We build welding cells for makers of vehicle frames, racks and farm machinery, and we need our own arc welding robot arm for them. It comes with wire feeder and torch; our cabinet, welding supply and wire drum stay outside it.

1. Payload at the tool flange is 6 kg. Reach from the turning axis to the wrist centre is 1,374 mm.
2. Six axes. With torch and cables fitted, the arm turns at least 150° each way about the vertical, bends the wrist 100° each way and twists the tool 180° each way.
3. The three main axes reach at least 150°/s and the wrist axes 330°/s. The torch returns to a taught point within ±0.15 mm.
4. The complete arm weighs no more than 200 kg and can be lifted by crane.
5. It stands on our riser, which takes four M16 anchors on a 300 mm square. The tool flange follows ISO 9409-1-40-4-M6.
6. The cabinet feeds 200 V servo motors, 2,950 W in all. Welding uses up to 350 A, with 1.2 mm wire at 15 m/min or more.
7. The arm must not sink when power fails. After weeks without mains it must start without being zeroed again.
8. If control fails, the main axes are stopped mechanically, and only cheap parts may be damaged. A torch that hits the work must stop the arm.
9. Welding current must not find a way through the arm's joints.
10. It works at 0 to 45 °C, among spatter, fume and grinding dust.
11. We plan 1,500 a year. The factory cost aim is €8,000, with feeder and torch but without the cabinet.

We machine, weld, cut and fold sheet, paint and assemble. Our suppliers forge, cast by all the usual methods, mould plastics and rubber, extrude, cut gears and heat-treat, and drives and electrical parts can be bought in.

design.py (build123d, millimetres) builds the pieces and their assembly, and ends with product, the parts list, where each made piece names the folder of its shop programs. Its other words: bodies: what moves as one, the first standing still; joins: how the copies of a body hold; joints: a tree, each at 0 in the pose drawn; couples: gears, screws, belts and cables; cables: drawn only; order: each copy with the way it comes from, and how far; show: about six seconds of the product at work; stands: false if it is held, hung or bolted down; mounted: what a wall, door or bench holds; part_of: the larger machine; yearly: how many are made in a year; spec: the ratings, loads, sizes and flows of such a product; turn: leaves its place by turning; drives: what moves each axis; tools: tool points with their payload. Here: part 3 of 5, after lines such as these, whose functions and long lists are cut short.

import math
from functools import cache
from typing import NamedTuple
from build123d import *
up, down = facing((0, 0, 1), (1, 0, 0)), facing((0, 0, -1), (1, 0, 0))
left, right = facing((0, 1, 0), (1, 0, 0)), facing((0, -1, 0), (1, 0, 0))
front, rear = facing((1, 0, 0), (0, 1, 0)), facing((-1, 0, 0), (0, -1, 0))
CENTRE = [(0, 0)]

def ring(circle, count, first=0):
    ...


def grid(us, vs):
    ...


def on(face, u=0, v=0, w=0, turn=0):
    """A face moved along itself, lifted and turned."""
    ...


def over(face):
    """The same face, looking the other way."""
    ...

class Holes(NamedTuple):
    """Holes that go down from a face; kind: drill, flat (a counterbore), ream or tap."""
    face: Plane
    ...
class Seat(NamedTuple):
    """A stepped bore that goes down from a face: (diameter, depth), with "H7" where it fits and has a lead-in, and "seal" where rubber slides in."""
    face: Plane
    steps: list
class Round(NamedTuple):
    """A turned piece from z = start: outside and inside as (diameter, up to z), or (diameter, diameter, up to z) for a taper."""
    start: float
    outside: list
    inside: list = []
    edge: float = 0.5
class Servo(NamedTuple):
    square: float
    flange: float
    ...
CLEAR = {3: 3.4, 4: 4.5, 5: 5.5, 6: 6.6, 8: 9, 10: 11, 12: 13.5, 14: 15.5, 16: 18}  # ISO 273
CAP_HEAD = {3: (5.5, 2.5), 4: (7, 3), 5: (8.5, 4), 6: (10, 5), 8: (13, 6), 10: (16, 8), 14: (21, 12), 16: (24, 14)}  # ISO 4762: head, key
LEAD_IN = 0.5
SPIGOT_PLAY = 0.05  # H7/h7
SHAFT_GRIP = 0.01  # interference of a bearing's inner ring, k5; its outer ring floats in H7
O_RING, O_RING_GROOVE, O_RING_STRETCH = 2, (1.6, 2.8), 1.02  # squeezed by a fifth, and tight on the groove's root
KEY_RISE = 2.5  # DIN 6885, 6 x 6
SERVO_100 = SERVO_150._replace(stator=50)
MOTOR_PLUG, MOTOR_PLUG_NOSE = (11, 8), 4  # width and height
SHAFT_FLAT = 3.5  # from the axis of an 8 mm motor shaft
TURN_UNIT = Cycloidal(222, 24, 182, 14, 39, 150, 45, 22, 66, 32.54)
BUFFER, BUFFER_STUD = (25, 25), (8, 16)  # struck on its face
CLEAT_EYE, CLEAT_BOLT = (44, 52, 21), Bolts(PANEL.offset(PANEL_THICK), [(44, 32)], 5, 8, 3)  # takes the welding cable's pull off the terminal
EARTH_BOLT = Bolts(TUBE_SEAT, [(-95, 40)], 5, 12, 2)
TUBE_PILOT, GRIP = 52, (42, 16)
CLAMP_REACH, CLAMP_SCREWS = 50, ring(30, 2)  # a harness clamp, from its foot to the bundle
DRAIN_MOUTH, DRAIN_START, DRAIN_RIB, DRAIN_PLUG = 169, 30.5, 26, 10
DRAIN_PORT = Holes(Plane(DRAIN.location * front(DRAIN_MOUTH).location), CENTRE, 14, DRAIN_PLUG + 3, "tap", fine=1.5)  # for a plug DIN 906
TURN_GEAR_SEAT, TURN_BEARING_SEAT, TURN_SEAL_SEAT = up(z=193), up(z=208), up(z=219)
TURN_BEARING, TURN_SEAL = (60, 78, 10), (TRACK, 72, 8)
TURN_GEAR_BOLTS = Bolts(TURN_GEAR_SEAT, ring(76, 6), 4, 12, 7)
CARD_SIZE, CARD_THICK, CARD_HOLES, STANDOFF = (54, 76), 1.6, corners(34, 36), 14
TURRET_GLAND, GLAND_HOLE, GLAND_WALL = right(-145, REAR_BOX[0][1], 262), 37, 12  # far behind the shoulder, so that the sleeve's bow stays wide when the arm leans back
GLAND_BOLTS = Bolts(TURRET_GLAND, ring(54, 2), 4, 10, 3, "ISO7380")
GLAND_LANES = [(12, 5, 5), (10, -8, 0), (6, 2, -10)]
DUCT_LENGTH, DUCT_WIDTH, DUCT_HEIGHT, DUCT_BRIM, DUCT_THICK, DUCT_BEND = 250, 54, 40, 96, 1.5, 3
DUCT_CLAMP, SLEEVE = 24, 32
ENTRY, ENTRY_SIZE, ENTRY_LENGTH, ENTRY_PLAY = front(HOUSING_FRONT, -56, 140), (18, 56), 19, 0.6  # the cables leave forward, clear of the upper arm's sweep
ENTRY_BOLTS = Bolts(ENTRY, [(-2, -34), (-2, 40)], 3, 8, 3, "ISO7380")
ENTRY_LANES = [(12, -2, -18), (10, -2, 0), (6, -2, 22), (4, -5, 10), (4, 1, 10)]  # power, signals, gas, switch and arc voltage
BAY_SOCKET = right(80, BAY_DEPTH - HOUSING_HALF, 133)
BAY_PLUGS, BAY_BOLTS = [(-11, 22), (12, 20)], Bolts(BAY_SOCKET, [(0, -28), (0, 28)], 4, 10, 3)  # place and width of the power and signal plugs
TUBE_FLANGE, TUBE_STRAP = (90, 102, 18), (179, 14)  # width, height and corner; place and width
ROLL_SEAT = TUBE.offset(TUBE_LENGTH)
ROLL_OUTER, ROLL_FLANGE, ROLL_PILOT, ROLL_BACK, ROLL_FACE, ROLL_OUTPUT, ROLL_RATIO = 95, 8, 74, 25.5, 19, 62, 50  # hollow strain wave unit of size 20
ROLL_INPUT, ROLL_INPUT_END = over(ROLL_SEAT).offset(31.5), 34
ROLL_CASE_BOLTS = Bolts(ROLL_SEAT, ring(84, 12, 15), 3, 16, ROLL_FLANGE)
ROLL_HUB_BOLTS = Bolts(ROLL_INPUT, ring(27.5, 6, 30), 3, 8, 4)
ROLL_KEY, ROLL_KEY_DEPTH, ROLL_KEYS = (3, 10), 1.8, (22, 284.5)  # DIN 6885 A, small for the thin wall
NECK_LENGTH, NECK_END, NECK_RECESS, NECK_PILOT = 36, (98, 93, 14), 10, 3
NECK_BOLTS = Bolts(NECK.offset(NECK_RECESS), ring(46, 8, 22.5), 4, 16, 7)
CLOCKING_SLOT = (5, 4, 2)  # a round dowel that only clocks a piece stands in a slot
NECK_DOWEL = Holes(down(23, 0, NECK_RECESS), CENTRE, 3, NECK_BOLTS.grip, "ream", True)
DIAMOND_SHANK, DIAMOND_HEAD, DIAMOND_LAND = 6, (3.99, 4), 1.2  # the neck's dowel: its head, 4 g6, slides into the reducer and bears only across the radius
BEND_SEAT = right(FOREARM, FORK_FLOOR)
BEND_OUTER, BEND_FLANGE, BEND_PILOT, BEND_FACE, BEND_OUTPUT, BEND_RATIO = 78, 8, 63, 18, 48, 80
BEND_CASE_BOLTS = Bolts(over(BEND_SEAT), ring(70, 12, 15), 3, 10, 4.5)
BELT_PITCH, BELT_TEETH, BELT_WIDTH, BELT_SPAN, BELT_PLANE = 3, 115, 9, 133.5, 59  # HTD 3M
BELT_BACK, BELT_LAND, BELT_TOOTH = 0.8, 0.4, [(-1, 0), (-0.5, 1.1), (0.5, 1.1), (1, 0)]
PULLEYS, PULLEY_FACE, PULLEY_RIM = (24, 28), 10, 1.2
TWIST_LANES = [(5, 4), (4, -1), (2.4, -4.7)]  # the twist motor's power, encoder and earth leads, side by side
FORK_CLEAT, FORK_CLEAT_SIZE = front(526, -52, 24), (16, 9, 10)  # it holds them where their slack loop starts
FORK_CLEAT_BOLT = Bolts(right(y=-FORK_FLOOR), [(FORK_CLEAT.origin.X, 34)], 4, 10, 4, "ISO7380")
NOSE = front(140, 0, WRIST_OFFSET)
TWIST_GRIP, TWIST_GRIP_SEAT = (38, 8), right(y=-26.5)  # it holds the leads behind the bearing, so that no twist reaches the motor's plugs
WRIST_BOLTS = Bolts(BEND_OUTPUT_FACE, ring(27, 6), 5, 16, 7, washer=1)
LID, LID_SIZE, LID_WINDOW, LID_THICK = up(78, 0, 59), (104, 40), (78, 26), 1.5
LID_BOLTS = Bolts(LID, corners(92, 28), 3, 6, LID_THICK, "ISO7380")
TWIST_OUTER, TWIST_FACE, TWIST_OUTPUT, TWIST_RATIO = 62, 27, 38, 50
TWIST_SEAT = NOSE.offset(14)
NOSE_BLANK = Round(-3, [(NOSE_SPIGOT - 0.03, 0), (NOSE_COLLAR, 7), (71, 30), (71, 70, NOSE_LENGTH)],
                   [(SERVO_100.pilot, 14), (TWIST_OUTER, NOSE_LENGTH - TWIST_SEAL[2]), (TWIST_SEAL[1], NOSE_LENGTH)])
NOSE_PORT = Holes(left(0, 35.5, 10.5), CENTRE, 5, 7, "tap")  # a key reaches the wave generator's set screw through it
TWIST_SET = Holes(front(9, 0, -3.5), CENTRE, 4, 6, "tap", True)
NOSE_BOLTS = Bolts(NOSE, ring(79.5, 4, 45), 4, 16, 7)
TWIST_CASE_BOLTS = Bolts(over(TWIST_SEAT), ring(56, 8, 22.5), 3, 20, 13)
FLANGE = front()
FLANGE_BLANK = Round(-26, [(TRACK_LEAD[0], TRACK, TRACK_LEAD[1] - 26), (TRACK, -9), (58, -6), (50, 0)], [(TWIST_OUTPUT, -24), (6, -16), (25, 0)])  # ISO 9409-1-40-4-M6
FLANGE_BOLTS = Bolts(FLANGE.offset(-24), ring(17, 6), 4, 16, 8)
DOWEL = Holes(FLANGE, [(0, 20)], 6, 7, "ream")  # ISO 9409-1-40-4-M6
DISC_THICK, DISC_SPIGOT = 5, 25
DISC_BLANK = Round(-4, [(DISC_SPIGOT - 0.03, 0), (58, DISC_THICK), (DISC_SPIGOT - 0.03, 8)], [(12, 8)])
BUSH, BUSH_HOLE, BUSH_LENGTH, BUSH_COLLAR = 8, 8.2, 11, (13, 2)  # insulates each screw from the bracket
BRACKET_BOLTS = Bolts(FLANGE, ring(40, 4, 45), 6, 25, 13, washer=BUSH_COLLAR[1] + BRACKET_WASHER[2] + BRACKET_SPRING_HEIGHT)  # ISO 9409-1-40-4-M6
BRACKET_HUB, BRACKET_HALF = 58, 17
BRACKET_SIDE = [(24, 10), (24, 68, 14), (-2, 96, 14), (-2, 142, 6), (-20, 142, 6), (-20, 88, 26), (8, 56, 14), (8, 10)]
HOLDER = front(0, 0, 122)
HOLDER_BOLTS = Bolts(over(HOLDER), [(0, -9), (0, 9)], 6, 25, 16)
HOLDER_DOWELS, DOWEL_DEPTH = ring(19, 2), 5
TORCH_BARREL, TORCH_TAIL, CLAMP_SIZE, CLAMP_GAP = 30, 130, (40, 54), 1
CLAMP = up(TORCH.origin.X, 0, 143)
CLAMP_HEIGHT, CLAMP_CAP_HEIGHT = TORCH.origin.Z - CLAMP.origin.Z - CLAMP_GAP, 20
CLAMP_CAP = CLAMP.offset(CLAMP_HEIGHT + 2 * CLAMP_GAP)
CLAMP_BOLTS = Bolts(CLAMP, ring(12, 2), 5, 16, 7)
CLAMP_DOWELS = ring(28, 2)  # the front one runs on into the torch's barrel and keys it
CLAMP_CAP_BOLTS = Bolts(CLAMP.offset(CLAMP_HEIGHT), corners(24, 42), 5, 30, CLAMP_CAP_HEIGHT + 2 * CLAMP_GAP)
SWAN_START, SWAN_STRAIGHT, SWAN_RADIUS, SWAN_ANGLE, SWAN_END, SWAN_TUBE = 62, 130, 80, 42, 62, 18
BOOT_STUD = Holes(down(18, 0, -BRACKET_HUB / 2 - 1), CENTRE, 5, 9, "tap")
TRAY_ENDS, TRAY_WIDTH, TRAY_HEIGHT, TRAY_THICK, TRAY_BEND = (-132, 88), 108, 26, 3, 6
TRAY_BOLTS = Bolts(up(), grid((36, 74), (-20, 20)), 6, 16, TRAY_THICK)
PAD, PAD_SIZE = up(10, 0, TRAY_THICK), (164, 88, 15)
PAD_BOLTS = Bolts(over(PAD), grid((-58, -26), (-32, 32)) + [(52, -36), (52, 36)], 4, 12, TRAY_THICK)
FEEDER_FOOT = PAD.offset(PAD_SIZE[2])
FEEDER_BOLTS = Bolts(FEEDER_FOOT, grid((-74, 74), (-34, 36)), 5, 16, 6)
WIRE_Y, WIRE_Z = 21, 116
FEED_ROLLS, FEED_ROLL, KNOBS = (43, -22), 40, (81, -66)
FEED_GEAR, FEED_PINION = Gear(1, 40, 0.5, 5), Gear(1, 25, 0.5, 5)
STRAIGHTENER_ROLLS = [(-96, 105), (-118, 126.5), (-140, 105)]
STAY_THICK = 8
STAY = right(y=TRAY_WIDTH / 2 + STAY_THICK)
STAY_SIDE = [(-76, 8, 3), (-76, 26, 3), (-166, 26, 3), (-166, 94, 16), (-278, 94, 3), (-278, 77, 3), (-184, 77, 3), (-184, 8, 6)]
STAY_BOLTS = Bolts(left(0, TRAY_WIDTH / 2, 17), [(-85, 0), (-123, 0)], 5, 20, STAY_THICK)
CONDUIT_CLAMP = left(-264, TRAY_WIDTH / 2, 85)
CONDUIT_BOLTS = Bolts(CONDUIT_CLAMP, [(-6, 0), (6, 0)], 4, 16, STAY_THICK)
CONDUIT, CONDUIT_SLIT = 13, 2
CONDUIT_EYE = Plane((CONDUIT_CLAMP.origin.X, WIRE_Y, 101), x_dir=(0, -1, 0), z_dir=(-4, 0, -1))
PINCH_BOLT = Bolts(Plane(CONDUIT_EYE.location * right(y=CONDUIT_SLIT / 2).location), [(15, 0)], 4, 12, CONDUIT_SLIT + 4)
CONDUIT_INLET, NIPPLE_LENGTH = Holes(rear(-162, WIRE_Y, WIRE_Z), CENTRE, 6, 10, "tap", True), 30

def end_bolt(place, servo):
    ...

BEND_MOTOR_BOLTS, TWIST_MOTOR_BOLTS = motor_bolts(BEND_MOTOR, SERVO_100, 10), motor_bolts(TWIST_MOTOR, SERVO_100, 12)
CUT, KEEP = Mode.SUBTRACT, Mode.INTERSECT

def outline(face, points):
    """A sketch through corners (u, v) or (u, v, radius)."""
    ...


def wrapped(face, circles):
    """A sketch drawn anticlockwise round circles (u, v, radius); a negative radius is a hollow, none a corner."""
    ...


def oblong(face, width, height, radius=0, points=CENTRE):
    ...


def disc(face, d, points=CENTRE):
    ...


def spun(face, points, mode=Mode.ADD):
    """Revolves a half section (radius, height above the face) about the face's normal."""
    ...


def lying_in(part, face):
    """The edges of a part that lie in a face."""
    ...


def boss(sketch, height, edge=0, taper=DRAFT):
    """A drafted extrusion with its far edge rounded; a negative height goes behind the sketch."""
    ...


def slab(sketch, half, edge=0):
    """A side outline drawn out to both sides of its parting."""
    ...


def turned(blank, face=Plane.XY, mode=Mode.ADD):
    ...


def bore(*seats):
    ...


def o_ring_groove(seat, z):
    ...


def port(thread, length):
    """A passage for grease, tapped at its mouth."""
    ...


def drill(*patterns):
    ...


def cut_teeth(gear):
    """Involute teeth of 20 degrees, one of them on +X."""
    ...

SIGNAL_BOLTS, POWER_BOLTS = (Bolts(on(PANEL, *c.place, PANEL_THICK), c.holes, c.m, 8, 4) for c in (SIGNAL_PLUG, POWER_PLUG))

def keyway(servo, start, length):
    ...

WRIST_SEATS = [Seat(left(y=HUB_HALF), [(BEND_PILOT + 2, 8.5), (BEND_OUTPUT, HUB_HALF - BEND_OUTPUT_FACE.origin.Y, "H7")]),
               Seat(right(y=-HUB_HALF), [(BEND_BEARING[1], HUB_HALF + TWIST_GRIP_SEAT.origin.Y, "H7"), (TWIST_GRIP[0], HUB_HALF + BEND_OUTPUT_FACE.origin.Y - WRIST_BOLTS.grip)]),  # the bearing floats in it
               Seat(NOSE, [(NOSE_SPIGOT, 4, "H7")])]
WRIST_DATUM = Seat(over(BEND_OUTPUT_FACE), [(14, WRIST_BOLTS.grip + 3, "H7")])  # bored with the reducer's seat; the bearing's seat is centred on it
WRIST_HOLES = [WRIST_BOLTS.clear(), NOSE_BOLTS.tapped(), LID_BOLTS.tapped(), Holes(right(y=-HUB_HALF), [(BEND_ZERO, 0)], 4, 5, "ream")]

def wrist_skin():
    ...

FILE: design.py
@cache
def wrist_room():
    with BuildPart() as room:
        extrude(oblong(NOSE, 56, 56, 22), -105)
        extrude(wrapped(right(y=17), [(0, 0, 22), (50, -2, 0), (50, 49, 0), (18, 39, 10)]), 43)
        extrude(disc(TWIST_GRIP_SEAT, 50), -TWIST_GRIP[1], mode=CUT)
        extrude(oblong(LID, *LID_WINDOW, 8), -20)
    return room.part


def make_wrist_body():
    with BuildPart() as wrist:
        add(wrist_skin())
        add(wrist_room(), mode=CUT)
        bore(*WRIST_SEATS, WRIST_DATUM)
        drill(*WRIST_HOLES)
    return wrist.part


TWIST_ZEROS = [Holes(left(0, r, z), CENTRE, 2, 1) for r, z in ((35.2, 45), (29, -7.5))]  # two dots, on nose and flange, mark the zero of axis 6
NOSE_HOLES = [NOSE_BOLTS.clear(NOSE), TWIST_CASE_BOLTS.clear(NOSE), TWIST_CASE_BOLTS.sunk(4, NOSE), TWIST_MOTOR_BOLTS.tapped(NOSE), *port(NOSE_PORT, 21), TWIST_ZEROS[0]]


def make_wrist_nose():
    with BuildPart() as nose:
        turned(NOSE_BLANK)
        drill(*NOSE_HOLES)
    return nose.part


FLANGE_HOLES = [FLANGE_BOLTS.clear(FLANGE), BRACKET_BOLTS.tapped(FLANGE), DOWEL._replace(face=up()), TWIST_ZEROS[1]]


def make_tool_flange():
    with BuildPart() as flange:
        turned(FLANGE_BLANK)
        drill(*FLANGE_HOLES)
    return flange.part


# ---------------------------------------------------------------- torch mount and feeder mount

BRACKET_DOWEL = Holes(rear(DISC_THICK), [(0, -22.5)], 6, 7, "ream")  # each dowel ends inside the disc, and their radii differ, so it fits one way only
BRACKET_SEATS = [Seat(rear(DISC_THICK), [(DISC_SPIGOT, 4, "H7")])]
DISC_HOLES = [Holes(up(z=DISC_THICK), BRACKET_BOLTS.points, BUSH_HOLE, DISC_THICK, "drill", True),
              Holes(up(z=DISC_THICK), DOWEL.points + BRACKET_DOWEL.points, DOWEL.d, DISC_THICK, "ream", True)]


def make_insulating_disc():
    with BuildPart() as washer:
        turned(DISC_BLANK)
        drill(*DISC_HOLES)
    return washer.part


BRACKET_HOLES = [BRACKET_BOLTS.clear()._replace(d=BUSH_HOLE, depth=BRACKET_BOLTS.grip - DISC_THICK), BRACKET_BOLTS.sunk(14), HOLDER_BOLTS.clear(), HOLDER_BOLTS.sunk(4),
                 BRACKET_DOWEL, BOOT_STUD, Holes(HOLDER, HOLDER_DOWELS[:1], 4, DOWEL_DEPTH, "ream")]


@cache
def torch_bracket_casting():
    with BuildPart() as bracket:
        add(slab(outline(right(), BRACKET_SIDE), BRACKET_HALF, 3))
        spun(FLANGE, [(0, DISC_THICK), (BRACKET_HUB / 2, DISC_THICK), (BRACKET_HUB / 2, 25, 2), (0, 27)])
        add(slab(disc(right(27, 0, 58), 24), BRACKET_HALF + 2, 3))
        extrude(oblong(HOLDER, 27, 32, 6), -4)
        extrude(disc(BOOT_STUD.face, 12), -4)
    return bracket.part


def make_torch_bracket():
    with BuildPart() as bracket:
        add(torch_bracket_casting())
        bore(*BRACKET_SEATS)
        drill(*BRACKET_HOLES)
        extrude(oblong(HOLDER, *CLOCKING_SLOT, HOLDER_DOWELS[1:]), -DOWEL_DEPTH - 1, mode=CUT)
    return bracket.part


CLAMP_HOLES = [CLAMP_BOLTS.clear(CLAMP), CLAMP_BOLTS.sunk(CLAMP_HEIGHT - CLAMP_BOLTS.grip, CLAMP), CLAMP_CAP_BOLTS.tapped(CLAMP),
               Holes(up(z=CLAMP_HEIGHT / 2 + 1), CLAMP_DOWELS, 4, CLAMP_HEIGHT / 2 + 1, "ream", True)]
CLAMP_CAP_HOLES = [CLAMP_CAP_BOLTS.clear(CLAMP_CAP)._replace(depth=CLAMP_CAP_HEIGHT)]


def clamp_section(height, axis):
    with BuildSketch(front(CLAMP_SIZE[0] / 2)) as section:
        add(oblong(up(0, height / 2), CLAMP_SIZE[1], height, 1.5))
        add(disc(up(0, axis), TORCH_BARREL), mode=CUT)
    return section.sketch


def make_torch_clamp():
    with BuildPart() as clamp:
        extrude(clamp_section(CLAMP_HEIGHT, CLAMP_HEIGHT + CLAMP_GAP), -CLAMP_SIZE[0])
        drill(*CLAMP_HOLES)
    return clamp.part


def make_clamp_cap():
    with BuildPart() as cap:
        extrude(clamp_section(CLAMP_CAP_HEIGHT, -CLAMP_GAP), -CLAMP_SIZE[0])
        drill(*CLAMP_CAP_HOLES)
    return cap.part


TRAY_SIDE_HOLES = Holes(STAY_BOLTS.face, STAY_BOLTS.points, CLEAR[STAY_BOLTS.m], TRAY_THICK, "drill", True)
STAY_HOLES = [STAY_BOLTS.clear(STAY), CONDUIT_BOLTS.clear(STAY)]


def make_feeder_bracket():
    side, t = TRAY_WIDTH / 2, TRAY_THICK
    half = [(side, 0, TRAY_BEND + t), (side, TRAY_HEIGHT), (side - t, TRAY_HEIGHT), (side - t, t, TRAY_BEND)]
    with BuildPart() as tray:
        extrude(outline(front(TRAY_ENDS[0]), half + [(-p[0], *p[1:]) for p in half[::-1]]), TRAY_ENDS[1] - TRAY_ENDS[0])
        drill(TRAY_BOLTS.clear(), PAD_BOLTS.clear(), TRAY_SIDE_HOLES)
    return tray.part


PAD_HOLES = [PAD_BOLTS.tapped(PAD), FEEDER_BOLTS.tapped(PAD, PAD_SIZE[2]),
             Holes(TRAY_BOLTS.seen_from(PAD).offset(TRAY_THICK + PAD_SIZE[2]), TRAY_BOLTS.points, 13.5, PAD_SIZE[2], "drill", True)]


def make_feeder_insulator():
    with BuildPart() as pad:
        extrude(oblong(up(), *PAD_SIZE[:2], 4), PAD_SIZE[2])
        drill(*PAD_HOLES)
    return pad.part


def make_conduit_stay():
    with BuildPart() as stay:
        extrude(outline(up(), STAY_SIDE), STAY_THICK)
        drill(*STAY_HOLES)
    return stay.part


def make_wrist_cover():
    with BuildPart() as cover:
        extrude(oblong(up(), *LID_SIZE, 5), LID_THICK)
        drill(LID_BOLTS.clear(LID))
    return cover.part

# ---------------------------------------------------------------- bought: motors; z = 0 is the flange, the shaft looks along +z

def make_servo_stator(s):
    with BuildPart() as stator:
        extrude(oblong(up(), s.square, s.square), -s.stator)
        extrude(disc(up(), 2 * math.hypot(*s.holes[0]) + 1.9 * s.m), -s.stator, mode=KEEP)
        extrude(disc(up(z=-s.flange), 0.54 * s.square, ring(1.5 * s.square, 4, 45)), -s.stator, mode=CUT)  # room for the screws
        if s.barrel < s.square - 4:
            turned(Round(-s.stator - 1, [(2 * s.square, -2 * s.flange)], [(s.barrel, -2 * s.flange)]), mode=CUT)
        extrude(disc(up(), s.pilot), s.spigot)
        chamfer(lying_in(stator, up(z=s.spigot)), LEAD_IN)
        extrude(disc(up(z=-s.flange - 6), s.barrel / 2 + 1), s.flange + 12 - s.stator, mode=CUT)
        extrude(disc(up(), s.shaft + 0.1), s.stator, both=True, mode=CUT)
        drill(Holes(up(), s.holes, CLEAR[s.m], s.flange))
    return stator.part


def make_servo_rotor(s):
    with BuildPart() as rotor:
        turned(Round(-s.stator - s.brake - 8, [(s.shaft, 6.3 - s.stator), (s.barrel / 2, -s.flange - 6.3), (s.shaft, s.reach)]))
        if s.key:
            extrude(oblong(front(s.shaft / 2 + KEY_RISE, 0, s.reach - 13), s.key, 22, s.key / 2), -s.key)
            drill(end_bolt(Plane.XY, s).tapped())
        else:
            extrude(oblong(front(SHAFT_FLAT, 0, s.reach), s.shaft, 2 * s.reach - 8), 2, mode=CUT)
    return rotor.part


def socket_face(s, part):
    """Where the lead leaves the plug on the brake housing (0) or on the encoder (1)."""
    return Vector((s.barrel, s.cap)[part] / 2 + s.socket, 0, -s.stator - (s.brake / 2, s.brake + 0.45 * s.encoder)[part])


def plug_seats(s):
    """The sockets of angled plugs, on the brake housing and on the encoder's tail."""
    return on(front(*socket_face(s, 0)), turn=90), on(down(6, 0, -s.stator - s.brake - s.encoder), turn=180)


def motor_plug_nose(face, length):
    return keyed(face, length - 3, MOTOR_PLUG[0] - 3)


def make_motor_plug(length):
    with BuildPart() as plug:
        extrude(oblong(up(), length, MOTOR_PLUG[0], 1.5), MOTOR_PLUG[1])
        extrude(motor_plug_nose(up(), length), -MOTOR_PLUG_NOSE)
    return plug.part


def make_servo_brake(s):
    plug = socket_face(s, 0)
    with BuildPart() as brake:
        turned(Round(-s.stator - s.brake, [(s.barrel, -s.stator)], [(s.shaft + 0.4, -s.stator)], s.square / 50))
        extrude(oblong(front(*plug), 0.3 * s.square, 0.6 * s.brake, 2), -s.socket - 5)
        if s.plugs:
            extrude(motor_plug_nose(plug_seats(s)[0], s.plugs[0]), -MOTOR_PLUG_NOSE, mode=CUT)
    return brake.part


def make_servo_encoder(s):
    plug, back = socket_face(s, 1), -s.stator - s.brake
    with BuildPart() as encoder:
        add(boss(disc(down(z=back), s.cap), s.encoder, s.cap / 12, 3))
        if s.plugs:
            extrude(motor_plug_nose(plug_seats(s)[1], s.plugs[1]), -MOTOR_PLUG_NOSE, mode=CUT)
        else:
            add(boss(oblong(down(plug.X / 2, 0, back), plug.X, 0.36 * s.square, s.square / 16), 0.85 * s.encoder, s.square / 30))
        extrude(disc(down(z=back), s.shaft + 0.4), 9, mode=CUT)
    return encoder.part


# ---------------------------------------------------------------- bought: reducers

FACE_RING = 3  # the O-ring in the output's face is this much wider than the bore
MAIN_BEARING, MAIN_SECTION = 12, 8  # width and section of the angular-contact rings
OUTPUT_SEAL = (6, 5)  # section and width of the lip seal between case and carrier


def main_bearings(u):
    return [Pos(0, 0, z) for z in (2 - u.back, u.nose - 6 - MAIN_BEARING)]


def output_seal(u):
    return u.output, u.output + 2 * OUTPUT_SEAL[0], OUTPUT_SEAL[1]


def face_ring(u):
    return Pos(0, 0, u.face - O_RING_GROOVE[0] + O_RING / 2)


def make_cycloidal_case(u, bolts, place):
    with BuildPart() as case:
        turned(Round(-u.back, [(u.pilot - SPIGOT_PLAY, 0), (u.outer, u.flange), (u.pilot - 1, u.nose)],
                     [(u.output + 0.4, 2 - u.back + MAIN_BEARING), (u.output - 10, u.nose - 6 - MAIN_BEARING), (u.output + 0.4, u.nose - OUTPUT_SEAL[1]), (output_seal(u)[1], u.nose)]))
        o_ring_groove(u.pilot, -u.back / 2)
        drill(bolts.clear(place))
    return case.part


def make_main_bearing(u):
    with BuildPart() as bearing:
        turned(Round(0, [(u.output + 0.4, MAIN_BEARING)], [(u.output - 2 * MAIN_SECTION + 0.1, MAIN_BEARING)]))
    return bearing.part


def make_cycloidal_carrier(u, bolts):
    with BuildPart() as carrier:
        turned(Round(-u.tail, [(u.output - 2, 1.9 - u.back), (u.output - 2 * MAIN_SECTION, u.nose - 5.9), (u.output - SPIGOT_PLAY, u.face)], [(u.bore, u.face)]))
        r, (depth, width) = (u.bore + FACE_RING + O_RING) / 2, O_RING_GROOVE
        spun(up(z=u.face), grid([r - width / 2], (0, -depth)) + grid([r + width / 2], (-depth, 0)), CUT)
        drill(bolts._replace(face=up(z=u.face)).tapped())
    return carrier.part


def make_input_gear(servo, seal, length):
    seat = servo.reach + end_bolt(Plane.XY, servo).grip
    with BuildPart() as gear:
        turned(Round(servo.spigot + 0.5, [(seal[0], seat + 6), (22, length)], [(servo.shaft, servo.reach), (CLEAR[6], seat), (12, length)]))
        keyway(servo, 0, servo.reach)
    return gear.part


def make_centre_pinion():
    with BuildPart() as pinion:
        turned(Round(-40, [(TURN_UNIT.bore - 0.2, -9.8), (88, 0), (TURN_BEARING[0] + SHAFT_GRIP, 25)], [(53, 25)]))
        drill(TURN_GEAR_BOLTS.tapped(TURN_GEAR_SEAT))
    return pinion.part


ROLL_OUTPUT_HOLES = Holes(up(z=ROLL_FACE), NECK_BOLTS.points, NECK_BOLTS.m, 11)
ROLL_INPUT_HOLES = Holes(ROLL_HUB_BOLTS.seen_from(ROLL_SEAT), ROLL_HUB_BOLTS.points, ROLL_HUB_BOLTS.m, 4.5)


def make_roll_housing():
    nose = ROLL_FACE - NECK_PILOT - 1
    with BuildPart() as case:
        turned(Round(-ROLL_BACK, [(ROLL_PILOT, 0), (ROLL_OUTER, ROLL_FLANGE), (ROLL_PILOT, nose)], [(26.4, 2), (ROLL_OUTPUT + 0.4, nose)]))
        drill(ROLL_CASE_BOLTS.clear(ROLL_SEAT))
    return case.part


def make_roll_output():
    with BuildPart() as output:
        turned(Round(2.2, [(ROLL_OUTPUT - 0.02, ROLL_FACE)], [(26.8, ROLL_FACE - 1), (31, ROLL_FACE)]))
        drill(ROLL_OUTPUT_HOLES, Holes(up(NECK_DOWEL.face.origin.X, 0, ROLL_FACE), CENTRE, 4, DOWEL_DEPTH))
    return output.part


def make_roll_wave_generator():
    with BuildPart() as shaft:
        turned(Round(ROLL_INPUT_HOLES.face.origin.Z, [(ROLL_INPUT_END, -ROLL_BACK - 0.3), (26, ROLL_FACE + 1)], [(21, ROLL_FACE + 1)]))
        drill(ROLL_INPUT_HOLES)
    return shaft.part


def make_bend_housing():
    with BuildPart() as case:
        turned(Round(-BEND_FLANGE, [(BEND_OUTER, 0), (BEND_PILOT, BEND_FACE - 3)], [(12.4, 0), (34, 7), (BEND_OUTPUT + 0.4, BEND_FACE - 3)]))
        drill(BEND_CASE_BOLTS.clear(BEND_SEAT), BEND_CASE_BOLTS.sunk(3.5, BEND_SEAT)._replace(d=6))
    return case.part


def make_bend_output():
    with BuildPart() as output:
        turned(Round(7.2, [(BEND_OUTPUT, BEND_FACE)]))
        drill(WRIST_BOLTS._replace(face=up(z=BEND_FACE)).tapped(through=BEND_FACE - 7.2))
    return output.part


def make_bend_wave_generator():
    with BuildPart() as shaft:
        turned(Round(-SERVO_100.reach, [(SERVO_100.shaft, -BEND_FLANGE - 0.8), (12, 0.2), (33, 6.8)]))
        extrude(oblong(front(SHAFT_FLAT, 0, -SERVO_100.reach), 8, 24), 2, mode=CUT)
    return shaft.part


def make_twist_housing():
    with BuildPart() as case:
        turned(Round(0, [(TWIST_OUTER, TWIST_FACE - 3)], [(18.4, 6), (32, 14), (TWIST_OUTPUT + 0.4, TWIST_FACE - 3)]))
        drill(TWIST_CASE_BOLTS.tapped(TWIST_SEAT))
    return case.part


def make_twist_output():
    with BuildPart() as output:
        turned(Round(14.2, [(TWIST_OUTPUT, TWIST_FACE)]))
        drill(FLANGE_BOLTS._replace(face=up(z=TWIST_FACE)).tapped())
    return output.part


def make_twist_wave_generator():
    with BuildPart() as hub:
        turned(Round(-10, [(18, 6.2), (31, 13.8)]))
        with BuildSketch(up(z=-10)):
            Circle(SERVO_100.shaft / 2)
            split(bisect_by=Plane.YZ.offset(SHAFT_FLAT), keep=Keep.BOTTOM)
        extrude(amount=15, mode=CUT)
        drill(TWIST_SET)
    return hub.part


# ---------------------------------------------------------------- bought: belt drive

PULLEY_RADII = [teeth * BELT_PITCH / math.tau for teeth in PULLEYS]
BELT_SLANT = math.asin((PULLEY_RADII[0] - PULLEY_RADII[1]) / BELT_SPAN)
BELT_RUN = BELT_SPAN * math.cos(BELT_SLANT)
PULLEY_PHASES = [math.degrees(math.pi / 2 - BELT_SLANT), math.degrees(math.pi / 2 - BELT_SLANT + BELT_RUN / PULLEY_RADII[1])]


def belt_point(s, h):
    """The point s along the belt from the top of the motor's pulley, h outside the pitch line."""
    (r1, r2), a = PULLEY_RADII, BELT_SLANT
    wrap = r2 * (math.pi - 2 * a)
    if 0 <= s < BELT_RUN:
        return (r1 + h) * math.sin(a) + s * math.cos(a), (r1 + h) * math.cos(a) - s * math.sin(a)
    if BELT_RUN <= s < BELT_RUN + wrap:
        t = math.pi / 2 - a - (s - BELT_RUN) / r2
        return BELT_SPAN + (r2 + h) * math.cos(t), (r2 + h) * math.sin(t)
    if 0 <= (back := s - BELT_RUN - wrap) < BELT_RUN:
        return BELT_SPAN + (r2 + h) * math.sin(a) - back * math.cos(a), -(r2 + h) * math.cos(a) - back * math.sin(a)
    t = math.pi / 2 - a - s / r1 if s < 0 else a - math.pi / 2 - (back - BELT_RUN) / r1
    return (r1 + h) * math.cos(t), (r1 + h) * math.sin(t)


def make_belt():
    with BuildPart() as belt:
        extrude(wrapped(up(), [(x, 0, r + BELT_BACK) for x, r in zip((0, BELT_SPAN), PULLEY_RADII)]), BELT_WIDTH / 2, both=True)
        teeth = [belt_point(k * BELT_PITCH + s, -BELT_LAND - depth) for k in range(BELT_TEETH) for s, depth in BELT_TOOTH]
        extrude(outline(up(z=-BELT_WIDTH), teeth), 2 * BELT_WIDTH, mode=CUT)
    return belt.part


def pulley_set(which):
    r = PULLEY_RADII[which]
    return Holes(front(r), CENTRE, 4, r - 3, "tap", True)


def make_pulley(which):
    """Only the motor's pulley has rims: the belt is hung on it first and slides on to the other from the side."""
    d, half = 2 * (PULLEY_RADII[which] - BELT_LAND), PULLEY_FACE / 2
    end = half if which else half + PULLEY_RIM
    with BuildPart() as pulley:
        turned(Round(-end, [(d, end)] if which else [(d + 4, -half), (d, half), (d + 4, end)], [(SERVO_100.shaft, end)], 0.3))
        with BuildSketch(up(z=-half)):
            with PolarLocations(d / 2, PULLEYS[which]):
                Rectangle(2.5, 2)
        extrude(amount=PULLEY_FACE, mode=CUT)
        drill(pulley_set(which))
    return pulley.part


# ---------------------------------------------------------------- bought: standard parts

@cache
def make_screw(head, m, length):
    across, key = CAP_HEAD[m]
    with BuildPart() as screw:
        tip = [(0, -length), (0.4 * m, -length), (m / 2, 0.1 * m - length), (m / 2, 0)]
        top = {"ISO4762": [(across / 2, 0), (across / 2, 0.9 * m), (across / 2 - 0.1 * m, m), (0, m)],
               "ISO7380": [(0.95 * m, 0), (0.95 * m, 0.1 * m), (0.76 * m, 0.4 * m, 0.6 * m), (0.42 * m, 0.55 * m), (0, 0.55 * m)], "ISO4026": [(0, 0)]}[head]
        spun(up(), tip + top)
        with BuildSketch(up(z=top[-1][1])):
            RegularPolygon({"ISO4762": key, "ISO7380": 0.63 * m, "ISO4026": m / 2}[head] / 2, 6, major_radius=False)
        extrude(amount=-0.4 * m, mode=CUT)
    return screw.part


NUT_HEIGHT = 6.8  # ISO 4032 M8


def make_nut():
    with BuildPart() as nut:
        with BuildSketch():
            RegularPolygon(6.5, 6, major_radius=False)
            Circle(4, mode=CUT)
        extrude(amount=NUT_HEIGHT)
    return nut.part


def make_inner_ring(size):
    inner, outer, width = size
    with BuildPart() as part:
        turned(Round(0, [(inner + 0.32 * (outer - inner), width)], [(inner, width)], 0.1))
    return part.part


def make_outer_ring(size):
    inner, outer, width = size
    with BuildPart() as part:
        turned(Round(0, [(outer, width)], [(inner + 0.36 * (outer - inner), width)], 0.3))
    return part.part


def make_lip_seal(size):
    a, b, w = size[0] / 2, size[1] / 2, size[2]
    with BuildPart() as seal:
        spun(up(), [(a + 0.6, 0), (b, 0), (b, w), (b - 2, w), (b - 2, 2), (a + 3, 2), (a + 3, w - 1), (a + 1, w - 1), (a - 0.3, w - 2.5), (a + 0.6, w - 4)])
    return seal.part


def make_o_ring(inside):
    with BuildPart() as part:
        Torus((inside + O_RING) / 2, O_RING / 2)
    return part.part


def make_washer(inside, outside, thickness):
    with BuildPart() as washer:
        turned(Round(0, [(outside, thickness)], [(inside, thickness)], 0.1))
    return washer.part


def make_lock_nut():
    with BuildPart() as nut:  # ISO 7040 M5
        with BuildSketch():
            RegularPolygon(4, 6, major_radius=False)
        extrude(amount=4.7)
        add(boss(disc(up(z=4.7), 7.5), 1.5, taper=20))
        extrude(disc(up(), 5), 7, mode=CUT)
    return nut.part


def make_insulating_bush():
    with BuildPart() as bush:
        turned(Round(-BUSH_LENGTH, [(BUSH, 0), BUSH_COLLAR], [(6.2, BUSH_COLLAR[1])], 0.2))
    return bush.part


def make_conical_washer(inside, outside, thickness, height):
    with BuildPart() as washer:
        spun(up(), [(outside / 2, 0), (outside / 2, thickness), (inside / 2, height), (inside / 2, height - thickness)])
    return washer.part


def make_clamp_block(lanes):
    with BuildPart() as block:  # the harness cover squeezes it
        half = DUCT_WIDTH / 2
        extrude(outline(right(), [(-half, 0), (half, 0), (half, DUCT_HEIGHT + 1, DUCT_BEND + 1), (-half, DUCT_HEIGHT + 1, DUCT_BEND + 1)]), DUCT_CLAMP / 2, both=True)
        for d, u in lanes:
            extrude(disc(right(u, 0, DUCT_HEIGHT / 2), d), DUCT_CLAMP, both=True, mode=CUT)
    return block.part


def make_dowel(d, length):
    with BuildPart() as pin:
        turned(Round(0, [(d, length)], edge=0.4))
    return pin.part


def make_diamond_dowel():
    d, length = DIAMOND_HEAD
    half = [(DIAMOND_LAND / 2, -d / 2), (DIAMOND_LAND / 2 + d / 2 * math.tan(math.radians(30)), 0), (DIAMOND_LAND / 2, d / 2)]
    with BuildPart() as pin:
        turned(Round(0, [(d, length)], edge=0.4))
        extrude(outline(up(), half + [(-u, -v) for u, v in half]), length, mode=KEEP)
        turned(Round(-DIAMOND_SHANK, [(NECK_DOWEL.d, 1)], edge=0.4))
    return pin.part


def make_eye_bolt():
    with BuildPart() as eye:  # DIN 580 M12
        spun(up(), [(0, -20.5), (5, -20.5), (6, -19.5), (6, 0), (15, 0), (15, 4.5), (4, 10), (0, 10)])
        with Locations(right(z=26)):
            Torus(21, 6)
    return eye.part


def make_buffer():
    with BuildPart() as buffer:
        turned(Round(-BUFFER_STUD[1], [(BUFFER_STUD[0], 0), BUFFER], edge=1))
    return buffer.part


def make_roll_key():
    with BuildPart() as key:
        extrude(oblong(up(), ROLL_KEY[1], ROLL_KEY[0], ROLL_KEY[0] / 2), ROLL_KEY[0])
    return key.part


def make_grease_nipple():
    with BuildPart() as nipple:  # DIN 71412 A M6
        spun(up(), [(0, -5.5), (3, -5.5), (3, 3), (2.2, 5), (3.25, 7), (2.2, 9.5), (0, 9.5)])
        with BuildSketch():
            RegularPolygon(3.5, 6, major_radius=False)
        extrude(amount=3)
    return nipple.part


def make_screw_plug():
    with BuildPart() as plug:
        turned(Round(-7, [(10, 0), (22, 3)]))
        with BuildSketch(up(z=3)):
            RegularPolygon(2.5, 6, major_radius=False)
        extrude(amount=-4, mode=CUT)
    return plug.part


def make_drain_plug():
    with BuildPart() as plug:
        turned(Round(-DRAIN_PLUG, [(DRAIN_PORT.d, 0)]))
        with BuildSketch():
            RegularPolygon(3.5, 6, major_radius=False)
        extrude(amount=-5, mode=CUT)
    return plug.part


def make_grommet(d, wall, hole=0):
    with BuildPart() as grommet:
        spun(up(), [(hole / 2, 2), (d / 2 + 3, 2, 1.5), (d / 2 + 3, 0), (0.515 * d, 0), (0.515 * d, -wall), (d / 2 + 0.8, -wall), (d / 2 - 1, -wall - 2.5), (hole / 2, -wall - 2.5)])
    return grommet.part


def make_edge_bush(d, length, lanes, collar=5):
    with BuildPart() as bush:
        turned(Round(-length, [(round(1.025 * d, 1), 0), (d + collar, 1.5)]))
        for lane, x, y in lanes:
            extrude(disc(up(x, y), lane), length, both=True, mode=CUT)
    return bush.part


CLAMP_FOOT = Holes(front(CLAMP_REACH), CLAMP_SCREWS, 5, 13)


def make_harness_clamp():
    with BuildPart() as clamp:
        extrude(wrapped(up(), [(0, 0, GRIP[0] / 2 + 5), (CLAMP_REACH, -22, 0), (CLAMP_REACH, 22, 0)]), GRIP[1] / 2, both=True)
        extrude(disc(up(), GRIP[0]), GRIP[1], both=True, mode=CUT)
        drill(CLAMP_FOOT)
    return clamp.part


def make_cable_cleat():
    u, v, w = CLEAT_EYE
    with BuildPart() as cleat:
        extrude(wrapped(front(u), [(v, w, 11), (v - 10, 0, 0), (v + 4, 0, 0)]), 6, both=True)
        extrude(oblong(up(u, v - 15), 12, 22, 3), CLEAT_BOLT.grip)
        extrude(disc(front(u, v, w), 16), 6, both=True, mode=CUT)
        drill(CLEAT_BOLT.clear(CLEAT_BOLT.face))
    return cleat.part


def make_fork_cleat():
    (height, width, length), foot = FORK_CLEAT_SIZE, on(FORK_CLEAT_BOLT.face, *FORK_CLEAT_BOLT.points[0])
    with BuildPart() as cleat:
        extrude(oblong(FORK_CLEAT, height, width, 1), length / 2, both=True)
        extrude(oblong(on(foot, v=-1.5), length, 13), FORK_CLEAT_BOLT.grip)
        for d, u in TWIST_LANES:
            extrude(disc(on(FORK_CLEAT, -u), d), length, both=True, mode=CUT)
        drill(FORK_CLEAT_BOLT.clear())
    return cleat.part


STRAP_RADIUS, STRAP_LEAD = 41.3, -43.8


def make_lead_strap():
    with BuildPart() as strap:
        for grow, mode in ((1.5, Mode.ADD), (0, CUT)):
            extrude(wrapped(up(), [(0, 0, STRAP_RADIUS + grow), (STRAP_LEAD, 0, 2 + grow)]), TUBE_STRAP[1] / 2, both=True, mode=mode)
    return strap.part


def make_earth_lug():
    with BuildPart() as lug:
        extrude(disc(up(), 11), EARTH_BOLT.grip)
        extrude(outline(right(), [(-4, 0), (-4, 2), (-6, 2), (-10, 8), (-22, 8), (-22, 3.5), (-10, 3.5), (-7, 0)]), 2.5, both=True)
        extrude(disc(up(), 5.3), EARTH_BOLT.grip, mode=CUT)
    return lug.part


def make_standoff():
    with BuildPart() as post:
        with BuildSketch():
            RegularPolygon(2.75, 6, major_radius=False)
            Circle(1.5, mode=CUT)
        extrude(amount=STANDOFF)
    return post.part


GLAND_BACK, GLAND_FRONT = 10, 5


def make_harness_gland():
    with BuildPart() as gland:
        extrude(wrapped(up(), [(27, 0, 6), (0, 0, 22), (-27, 0, 6), (0, 0, 22)]), 3)
        turned(Round(-GLAND_BACK, [(GLAND_HOLE - 2, GLAND_FRONT)], edge=1))
        drill(GLAND_BOLTS.clear(TURRET_GLAND), *(Holes(up(z=GLAND_FRONT), [(u, v)], d, GLAND_FRONT + GLAND_BACK) for d, u, v in GLAND_LANES))
    return gland.part


def make_flat_gland():
    width, height = ENTRY_SIZE[0] - ENTRY_PLAY, ENTRY_SIZE[1] - 2 * ENTRY_PLAY
    with BuildPart() as gland:
        extrude(oblong(up(-ENTRY_PLAY / 2), width, height), -ENTRY_LENGTH)
        for u, v in ENTRY_BOLTS.points:
            extrude(wrapped(up(), [(u, v, 6), (u, math.copysign(height / 2, v), 6)]), ENTRY_BOLTS.grip)
        drill(ENTRY_BOLTS.clear(ENTRY), *(Holes(up(z=ENTRY_BOLTS.grip), [(u, v)], d, ENTRY_LENGTH + ENTRY_BOLTS.grip) for d, u, v in ENTRY_LANES))
    return gland.part


BAY_BODY, BAY_PLUG_LENGTH = (16, 46, 28), 20


def bay_mouth(v):
    return Plane((BAY_BODY[0] / 2, v, BAY_BODY[2] / 2 + 0.5), x_dir=(0, 1, 0), z_dir=(1, 0, 0))


def keyed(face, width, height):
    """A plug's nose; the cut corner keys it."""
    u, v = width / 2, height / 2
    return outline(face, [(-u, -v), (u, -v), (u, v - 5), (u - 5, v), (-u, v)])


def make_elbow_socket():
    with BuildPart() as socket:
        extrude(oblong(up(), BAY_BODY[0], 65, 4), BAY_BOLTS.grip)
        extrude(oblong(up(), *BAY_BODY[:2]), BAY_BODY[2])
        for v, width in BAY_PLUGS:
            extrude(keyed(bay_mouth(v), width - 3, BAY_BODY[2] - 5), -8, mode=CUT)
        drill(BAY_BOLTS.clear(BAY_SOCKET))
    return socket.part


def make_elbow_plug(width):
    with BuildPart() as plug:
        extrude(oblong(up(), width, BAY_BODY[2] - 1, 1), BAY_PLUG_LENGTH)
        extrude(keyed(up(), width - 3, BAY_BODY[2] - 5), -8)
    return plug.part


def make_panel_socket(c):
    with BuildPart() as socket:
        extrude(oblong(up(), *c.flange, 4), POWER_BOLTS.grip)
        extrude(oblong(up(), c.flange[0], c.body, 5), 26)
        extrude(oblong(up(), c.cutout[0] - 2, c.cutout[1] - 2, 2), -12)
        extrude(keyed(up(z=26), c.flange[0] - 9, c.body - 15), 12)
        drill(Holes(up(z=POWER_BOLTS.grip), c.holes, CLEAR[c.m], POWER_BOLTS.grip))
    return socket.part


PLUG_OUTLET = Plane((0, -22, 68), x_dir=(1, 0, 0), z_dir=(0, -1, 1))


def make_cable_plug(c):
    half, end = (c.flange[0] - 1) / 2, (c.body - 1) / 2
    gland = min(2 * half - 2, 36)
    with BuildPart() as plug:
        extrude(outline(front(), [(-end, 26), (end, 26), (end, 70, 14), (4, 86, 8), (-end, 58, 4)]), half, both=True)
        fillet([e for e in plug.edges() if abs(e.center().X) > half - 1 and e.center().Z > 27], 3)
        turned(Round(0, [(gland, 14), (gland - 4, 28)], edge=1.5), PLUG_OUTLET)
        extrude(oblong(up(z=27), 2 * half + 8, 10, 2, [(0, -22), (0, 22)]), 14)
        extrude(oblong(up(z=36), 2 * half + 6, end - 20, 2, grid([0], (-end / 2 - 14, end / 2 + 14))), 8)  # the two latches
        extrude(keyed(up(z=26), c.flange[0] - 9, c.body - 15), 12, mode=CUT)
    return plug.part


def make_gas_inlet():
    with BuildPart() as fitting:
        turned(Round(-26, [(4, 4.8, -22), (4.3, -13), (8, 0), (9, 30)], [(3, 30)], 0.2))  # the inner barb takes the 6 x 4 hose
        with BuildSketch():
            RegularPolygon(7, 6, major_radius=False)
            Circle(2.5, mode=CUT)
        extrude(amount=8)
    return fitting.part


def make_weld_terminal():
    with BuildPart() as post:
        turned(Round(-13, [(8, 0), (28, 6), (22, 14), (28, 20), (19, 34), (10, 42)], edge=1))
        extrude(oblong(up(0, 4, 21), 18, 64, 5), 9)  # the lugs of the two cables
    return post.part


# ---------------------------------------------------------------- bought: wire feeder, in the saddle's frame

FEEDER_FACE = right(y=12)
ROLL_RISES, ROLL_GROOVE = (-19.6, 20.6), 1.25  # a wire of 1.2 lies in the drive roll's groove, under the flat pressure roll
FEED_MIDDLE, LEVER_FACE = sum(FEED_ROLLS) / 2, 20
FEED_AXLES = [left(x, FEEDER_FACE.origin.Y, WIRE_Z + rise) for rise in ROLL_RISES for x in FEED_ROLLS]
FEED_SHAFT = left(FEED_MIDDLE, FEEDER_FACE.origin.Y, WIRE_Z + ROLL_RISES[0])
LEVER_PIVOTS = [left(FEED_MIDDLE + side * 6.5, FEEDER_FACE.origin.Y, 149) for side in (1, -1)]
ADJUSTER_HOLES = Holes(up(0, WIRE_Y, WIRE_Z + 18), [(x, 0) for x in KNOBS], 6, 10)
STRAIGHTENER_HOLES = Holes(over(FEEDER_FACE), [(x, -z) for x, z in STRAIGHTENER_ROLLS], 5, 14, "tap", True)
ADAPTER_HOLE, VALVE_HOLE = Holes(front(92, WIRE_Y, WIRE_Z), CENTRE, 10, 14), Holes(rear(-76, 3, 54), CENTRE, 6, 12, "tap")
FUSE_HOLE = Holes(right(130, WIRE_Y - 14, WIRE_Z), CENTRE, 4, 8)
TOE_TOP, SPRING_SEAT, KNOB_SEAT, KNOB_HOLE = 7, up(z=10.5), up(z=29), Holes(down(), CENTRE, 6, 32)
PRESSURE_SPRING = (1.6, 10.4, 25)  # wire, mean diameter, free length: 77 N on the lever's toe, 180 N on the wire


def make_feeder_frame():
    foot = FEEDER_FOOT.origin.Z
    with BuildPart() as frame:
        extrude(oblong(FEEDER_FOOT, *PAD_SIZE[:2], 6), FEEDER_BOLTS.grip)
        extrude(outline(FEEDER_FACE, [(-72, foot), (92, foot), (92, 134, 6), (62, 142, 6), (56, 160, 8), (-36, 160, 8), (-44, 142, 6), (-76, 134, 6), (-76, 36, 6)]), 18)
        extrude(outline(FEEDER_FACE, [(-76, 84), (-76, 126), (-86, 138, 4), (-158, 138, 8), (-158, 78, 10), (-128, 68, 10), (-96, 70, 8)]), 14)  # the straightener
        extrude(oblong(FEEDER_FACE, 46, 12, 2, [(-118, 84)]), -16)
        extrude(oblong(FEEDER_FACE.offset(8), CONDUIT_INLET.depth, 21, 1, [(CONDUIT_INLET.face.origin.X + CONDUIT_INLET.depth / 2, WIRE_Z + 2.5)]), -26)
        extrude(outline(FEEDER_FACE, [(-50, 34, 6), (72, 34, 6), (72, 70, 6), (-50, 70, 6)]), 5, mode=CUT)
        extrude(disc(FEEDER_FACE.offset(5), 30, [(10, 62)]), -12)
        extrude(oblong(FEEDER_FACE, 22, 36, 4, [(x, WIRE_Z) for x in KNOBS]), -20)
        extrude(oblong(FEEDER_FACE, 22, 24, 6, [(FEED_MIDDLE, 148)]), -LEVER_FACE)
        for axle in FEED_AXLES[:2]:
            turned(Round(-1, [(8, 13.2), (12, LEVER_FACE)]), axle)
        for pivot in LEVER_PIVOTS:
            turned(Round(0, [(5, LEVER_FACE + 4.2), (8, LEVER_FACE + 6)]), pivot)
        extrude(disc(FEED_SHAFT, 8.1), -18, mode=CUT)
        extrude(disc(front(0, WIRE_Y, WIRE_Z), 3), 160, both=True, mode=CUT)
        drill(FEEDER_BOLTS.clear(), ADJUSTER_HOLES, STRAIGHTENER_HOLES, ADAPTER_HOLE, VALVE_HOLE, CONDUIT_INLET)
    return frame.part


def make_feeder_motor():
    with BuildPart() as motor:
        spun(on(FEEDER_FACE, 10, 88, 18), [(0, 0), (46, 0), (46, 20), (58, 20, 3), (58, 44, 6), (22, 46), (22, 58, 4), (0, 58)])
        extrude(disc(FEED_SHAFT, 8.1), -30.2, mode=CUT)
    return motor.part


def make_feed_pinion():
    with BuildPart() as pinion:
        turned(Round(-30, [(8, FEED_PINION.start), (FEED_PINION.tip, FEED_PINION.end), (12, 8)], edge=0.3))
        cut_teeth(FEED_PINION)
    return pinion.part


def make_feed_roll(groove=0):
    r, (*_, start, end), wire = FEED_ROLL / 2, FEED_GEAR, WIRE_Y - FEEDER_FACE.origin.Y
    with BuildPart() as roll:
        turned(Round(start, [(FEED_GEAR.tip, end), (30, end + 1)], [(8.1, end + 1)], 0.2))
        cut_teeth(FEED_GEAR)
        spun(up(), [(4.05, end + 0.5), (r, end + 0.5), (r, 16, 1), (11, 16), (11, 13), (4.05, 13)])
        if groove:
            spun(up(z=wire), [(r, -groove), (r, groove), (r - groove, 0)], CUT)
    return roll.part


def make_pressure_lever(which):
    axle, pivot, knob, toe = FEED_AXLES[2 + which], LEVER_PIVOTS[which], KNOBS[which], ADJUSTER_HOLES.face.origin.Z + TOE_TOP
    circles = [(pivot.origin.X, pivot.origin.Z, 6), (axle.origin.X, axle.origin.Z, 10), (knob, toe - 2.5, 2), (axle.origin.X, axle.origin.Z + 8, 10)]
    with BuildPart() as lever:
        extrude(wrapped(FEEDER_FACE.offset(-LEVER_FACE), circles[::-1] if which else circles), -4)
        extrude(oblong(up(knob, WIRE_Y + 4, toe), 14, 22, 2), -5)
        turned(Round(0.3, [(8, 13.2), (12, LEVER_FACE + 1)]), axle)
        extrude(disc(pivot, 5.1), 30, mode=CUT)
        extrude(disc(up(knob, WIRE_Y, toe), 7), -5, mode=CUT)
    return lever.part


def make_pressure_screw():
    with BuildPart() as screw:
        turned(Round(-8, [(6, KNOB_SEAT.origin.Z + 22)]))
    return screw.part


def make_spring_cup():
    with BuildPart() as cup:
        turned(Round(TOE_TOP, [(11, TOE_TOP + 2), (16, KNOB_SEAT.origin.Z + 2)], [(6.3, SPRING_SEAT.origin.Z), (12.6, KNOB_SEAT.origin.Z + 2)], 0.3))
    return cup.part


def make_pressure_spring():
    wire, mean, free = PRESSURE_SPRING
    fitted = KNOB_SEAT.origin.Z - SPRING_SEAT.origin.Z
    with BuildPart() as spring:
        with BuildLine():
            coil = Helix(fitted / 6, fitted, mean / 2)
        with BuildSketch(Plane(coil @ 0, z_dir=coil % 0)):
            Circle(wire / 2)
        sweep(path=coil, is_frenet=True)
        extrude(disc(up(), 2 * mean), fitted, mode=KEEP)
    return spring.part


def make_pressure_knob():
    with BuildPart() as knob:
        extrude(disc(up(), 12), 16)
        add(boss(disc(up(z=16), 21), 20, 3))
        extrude(disc(up(z=16), 4, ring(22, 10)), 20, mode=CUT)
        drill(KNOB_HOLE)
    return knob.part


def make_wire_guide():
    with BuildPart() as guide:
        extrude(oblong(FEEDER_FACE, 18, 12, 2, [(FEED_MIDDLE, WIRE_Z)]), -17)
        spun(front(FEED_MIDDLE, WIRE_Y, WIRE_Z), [(0, -19), (2, -19), (4, -12), (4, 12), (2, 19), (0, 19)])
        extrude(disc(front(FEED_MIDDLE, WIRE_Y, WIRE_Z), 2), 20, both=True, mode=CUT)
    return guide.part


def make_torch_adapter():
    with BuildPart() as adapter:
        turned(Round(-12, [(ADAPTER_HOLE.d, 0), (26, 5), (17, 26), (28, 48)], [(4, 48)]), ADAPTER_HOLE.face)
        extrude(wrapped(right(y=WIRE_Y + 22), [(126, WIRE_Z, 11), (134, WIRE_Z - 32, 12)]), 16)
        extrude(disc(right(126, WIRE_Y + 22, WIRE_Z), 14), -6)
        drill(FUSE_HOLE)
    return adapter.part


def make_sense_fuse():
    with BuildPart() as fuse:
        turned(Round(-6, [(FUSE_HOLE.d, 0), (11, 30)]))
    return fuse.part


def make_straightener_roll():
    with BuildPart() as roll:
        turned(Round(-10, [(5, 0), (10, 3), (21, 15), (9, 18)]))
    return roll.part


def make_gas_valve():
    with BuildPart() as valve:
        add(boss(disc(right(-90, 0, 54), 25), -34, 3))
        extrude(oblong(right(-89, 10, 54), 26, 20, 3), 28)
        extrude(disc(rear(-100, -9, 54), 11), 12)
        extrude(disc(VALVE_HOLE.face, VALVE_HOLE.d), -10)
    return valve.part


PINCH_THREAD = PINCH_BOLT.tapped(through=6)


def make_conduit_clamp():
    with BuildPart() as clamp:
        extrude(oblong(CONDUIT_CLAMP, 22, 14, 2), -30)
        extrude(disc(CONDUIT_EYE, 21), 8, both=True)
        extrude(outline(CONDUIT_EYE, [(20, -5, 1), (20, 7, 1), (-7, 7), (-18, -14), (-3, -14), (0, -5)]), 8, both=True)
        extrude(disc(CONDUIT_EYE, CONDUIT - 0.4), 12, both=True, mode=CUT)  # drawn shut on the conduit's sheath
        extrude(oblong(on(CONDUIT_EYE, 12), 24, CONDUIT_SLIT), 12, both=True, mode=CUT)
        drill(CONDUIT_BOLTS.tapped(), PINCH_BOLT.clear(), PINCH_THREAD)
    return clamp.part


def make_conduit_nipple():
    with BuildPart() as nipple:
        turned(Round(-CONDUIT_INLET.depth, [(CONDUIT_INLET.d, 0), (7, NIPPLE_LENGTH - 10), (CONDUIT + 1.5, NIPPLE_LENGTH)], [(2.5, NIPPLE_LENGTH - 8), (CONDUIT, NIPPLE_LENGTH)], 0.2))
        with BuildSketch():
            RegularPolygon(4, 6, major_radius=False)
            Circle(2, mode=CUT)
        extrude(amount=4)
    return nipple.part

# ---------------------------------------------------------------- bought: breakaway holder and torch

def make_holder_body():
    with BuildPart() as holder:
        turned(Round(0, [(32, 16), (14, 48), (46, 98)], edge=2), HOLDER)
        split(bisect_by=CLAMP, keep=Keep.BOTTOM)
        drill(HOLDER_BOLTS.tapped(), CLAMP_BOLTS.tapped(), Holes(over(HOLDER), HOLDER_DOWELS, 4, DOWEL_DEPTH + 1), Holes(CLAMP, CLAMP_DOWELS, 4, DOWEL_DEPTH + 1))
    return holder.part


def make_holder_bellows():
    with BuildPart() as bellows:
        spun(HOLDER, [(7, 16), (15, 16), (21, 22, 2), (15, 27, 1), (23, 33, 2), (16, 38, 1), (23, 44, 2), (19, 48), (7, 48)])
    return bellows.part


def make_switch_plug():
    with BuildPart() as plug:
        spun(front(0, 0, BOOT_STUD.face.origin.Z - 17), [(0, -4), (9, -4, 4), (16, 14, 20), (16, 40, 20), (8, 58, 4), (0, 58)])
        extrude(disc(BOOT_STUD.face, 10), 5)
        extrude(disc(BOOT_STUD.face, BOOT_STUD.d), -7)
    return plug.part


def make_torch_body():
    with BuildPart() as body:
        turned(Round(-40, [(TORCH_BARREL, 30), (38, SWAN_START)], [(5, SWAN_START)], 2))
        drill(Holes(right(0, -TORCH_BARREL / 2, CLAMP_DOWELS[0][0]), CENTRE, 4, DOWEL_DEPTH + 1))
    return body.part


def make_torch_handle():
    with BuildPart() as handle:
        spun(up(), [(2.5, -TORCH_TAIL), (13, -TORCH_TAIL), (15.5, -110, 40), (16, -62, 10), (18, -56, 4), (18, -40, 3), (2.5, -40)])
    return handle.part


def make_swan_neck():
    with BuildPart() as neck:
        with BuildLine(Plane.YZ) as path:
            straight = Line((0, SWAN_START), (0, SWAN_STRAIGHT))
            bend = JernArc(straight @ 1, (0, 1), SWAN_RADIUS, SWAN_ANGLE)
            Line(bend @ 1, bend @ 1 + (bend % 1) * SWAN_END)
        with BuildSketch(up(z=SWAN_START)):
            Circle(SWAN_TUBE / 2)
            Circle(2.5, mode=CUT)
        sweep(path=path.wire())
    return neck.part


def make_contact_tip():
    with BuildPart() as tip:
        turned(Round(0, [(16, 24), (11, 40), (8, 66), (8, 5, 76)], [(5, 40), (1.4, 76)], 0.3))
        extrude(disc(front(z=32), 3), 8, both=True, mode=CUT)  # the gas leaves into the nozzle
    return tip.part


def make_gas_nozzle():
    with BuildPart() as nozzle:
        turned(Round(0, [(25, 20), (23, 52), (23, 19, 76)], [(16, 24), (19, 52), (19, 16, 76)]))
    return nozzle.part


# ---------------------------------------------------------------- places

def at(link, face, turn=0):
    return link * face.location * Rot(0, 0, turn)


def spread(link, face, points):
    return [at(link, on(face, *p)) for p in points]


def point(place, x=0, y=0, z=0):
    return [round(v, 3) for v in (place * Pos(x, y, z)).position]


def way(place, x=0, y=0, z=1):
    return [round(v, 6) for v in (place * Pos(x, y, z)).position - place.position]


class Motor(NamedTuple):
    servo: Servo
    place: Location
    phase: float = 0

    @property
    def rotor(self):
        return self.place * Rot(0, 0, self.phase)
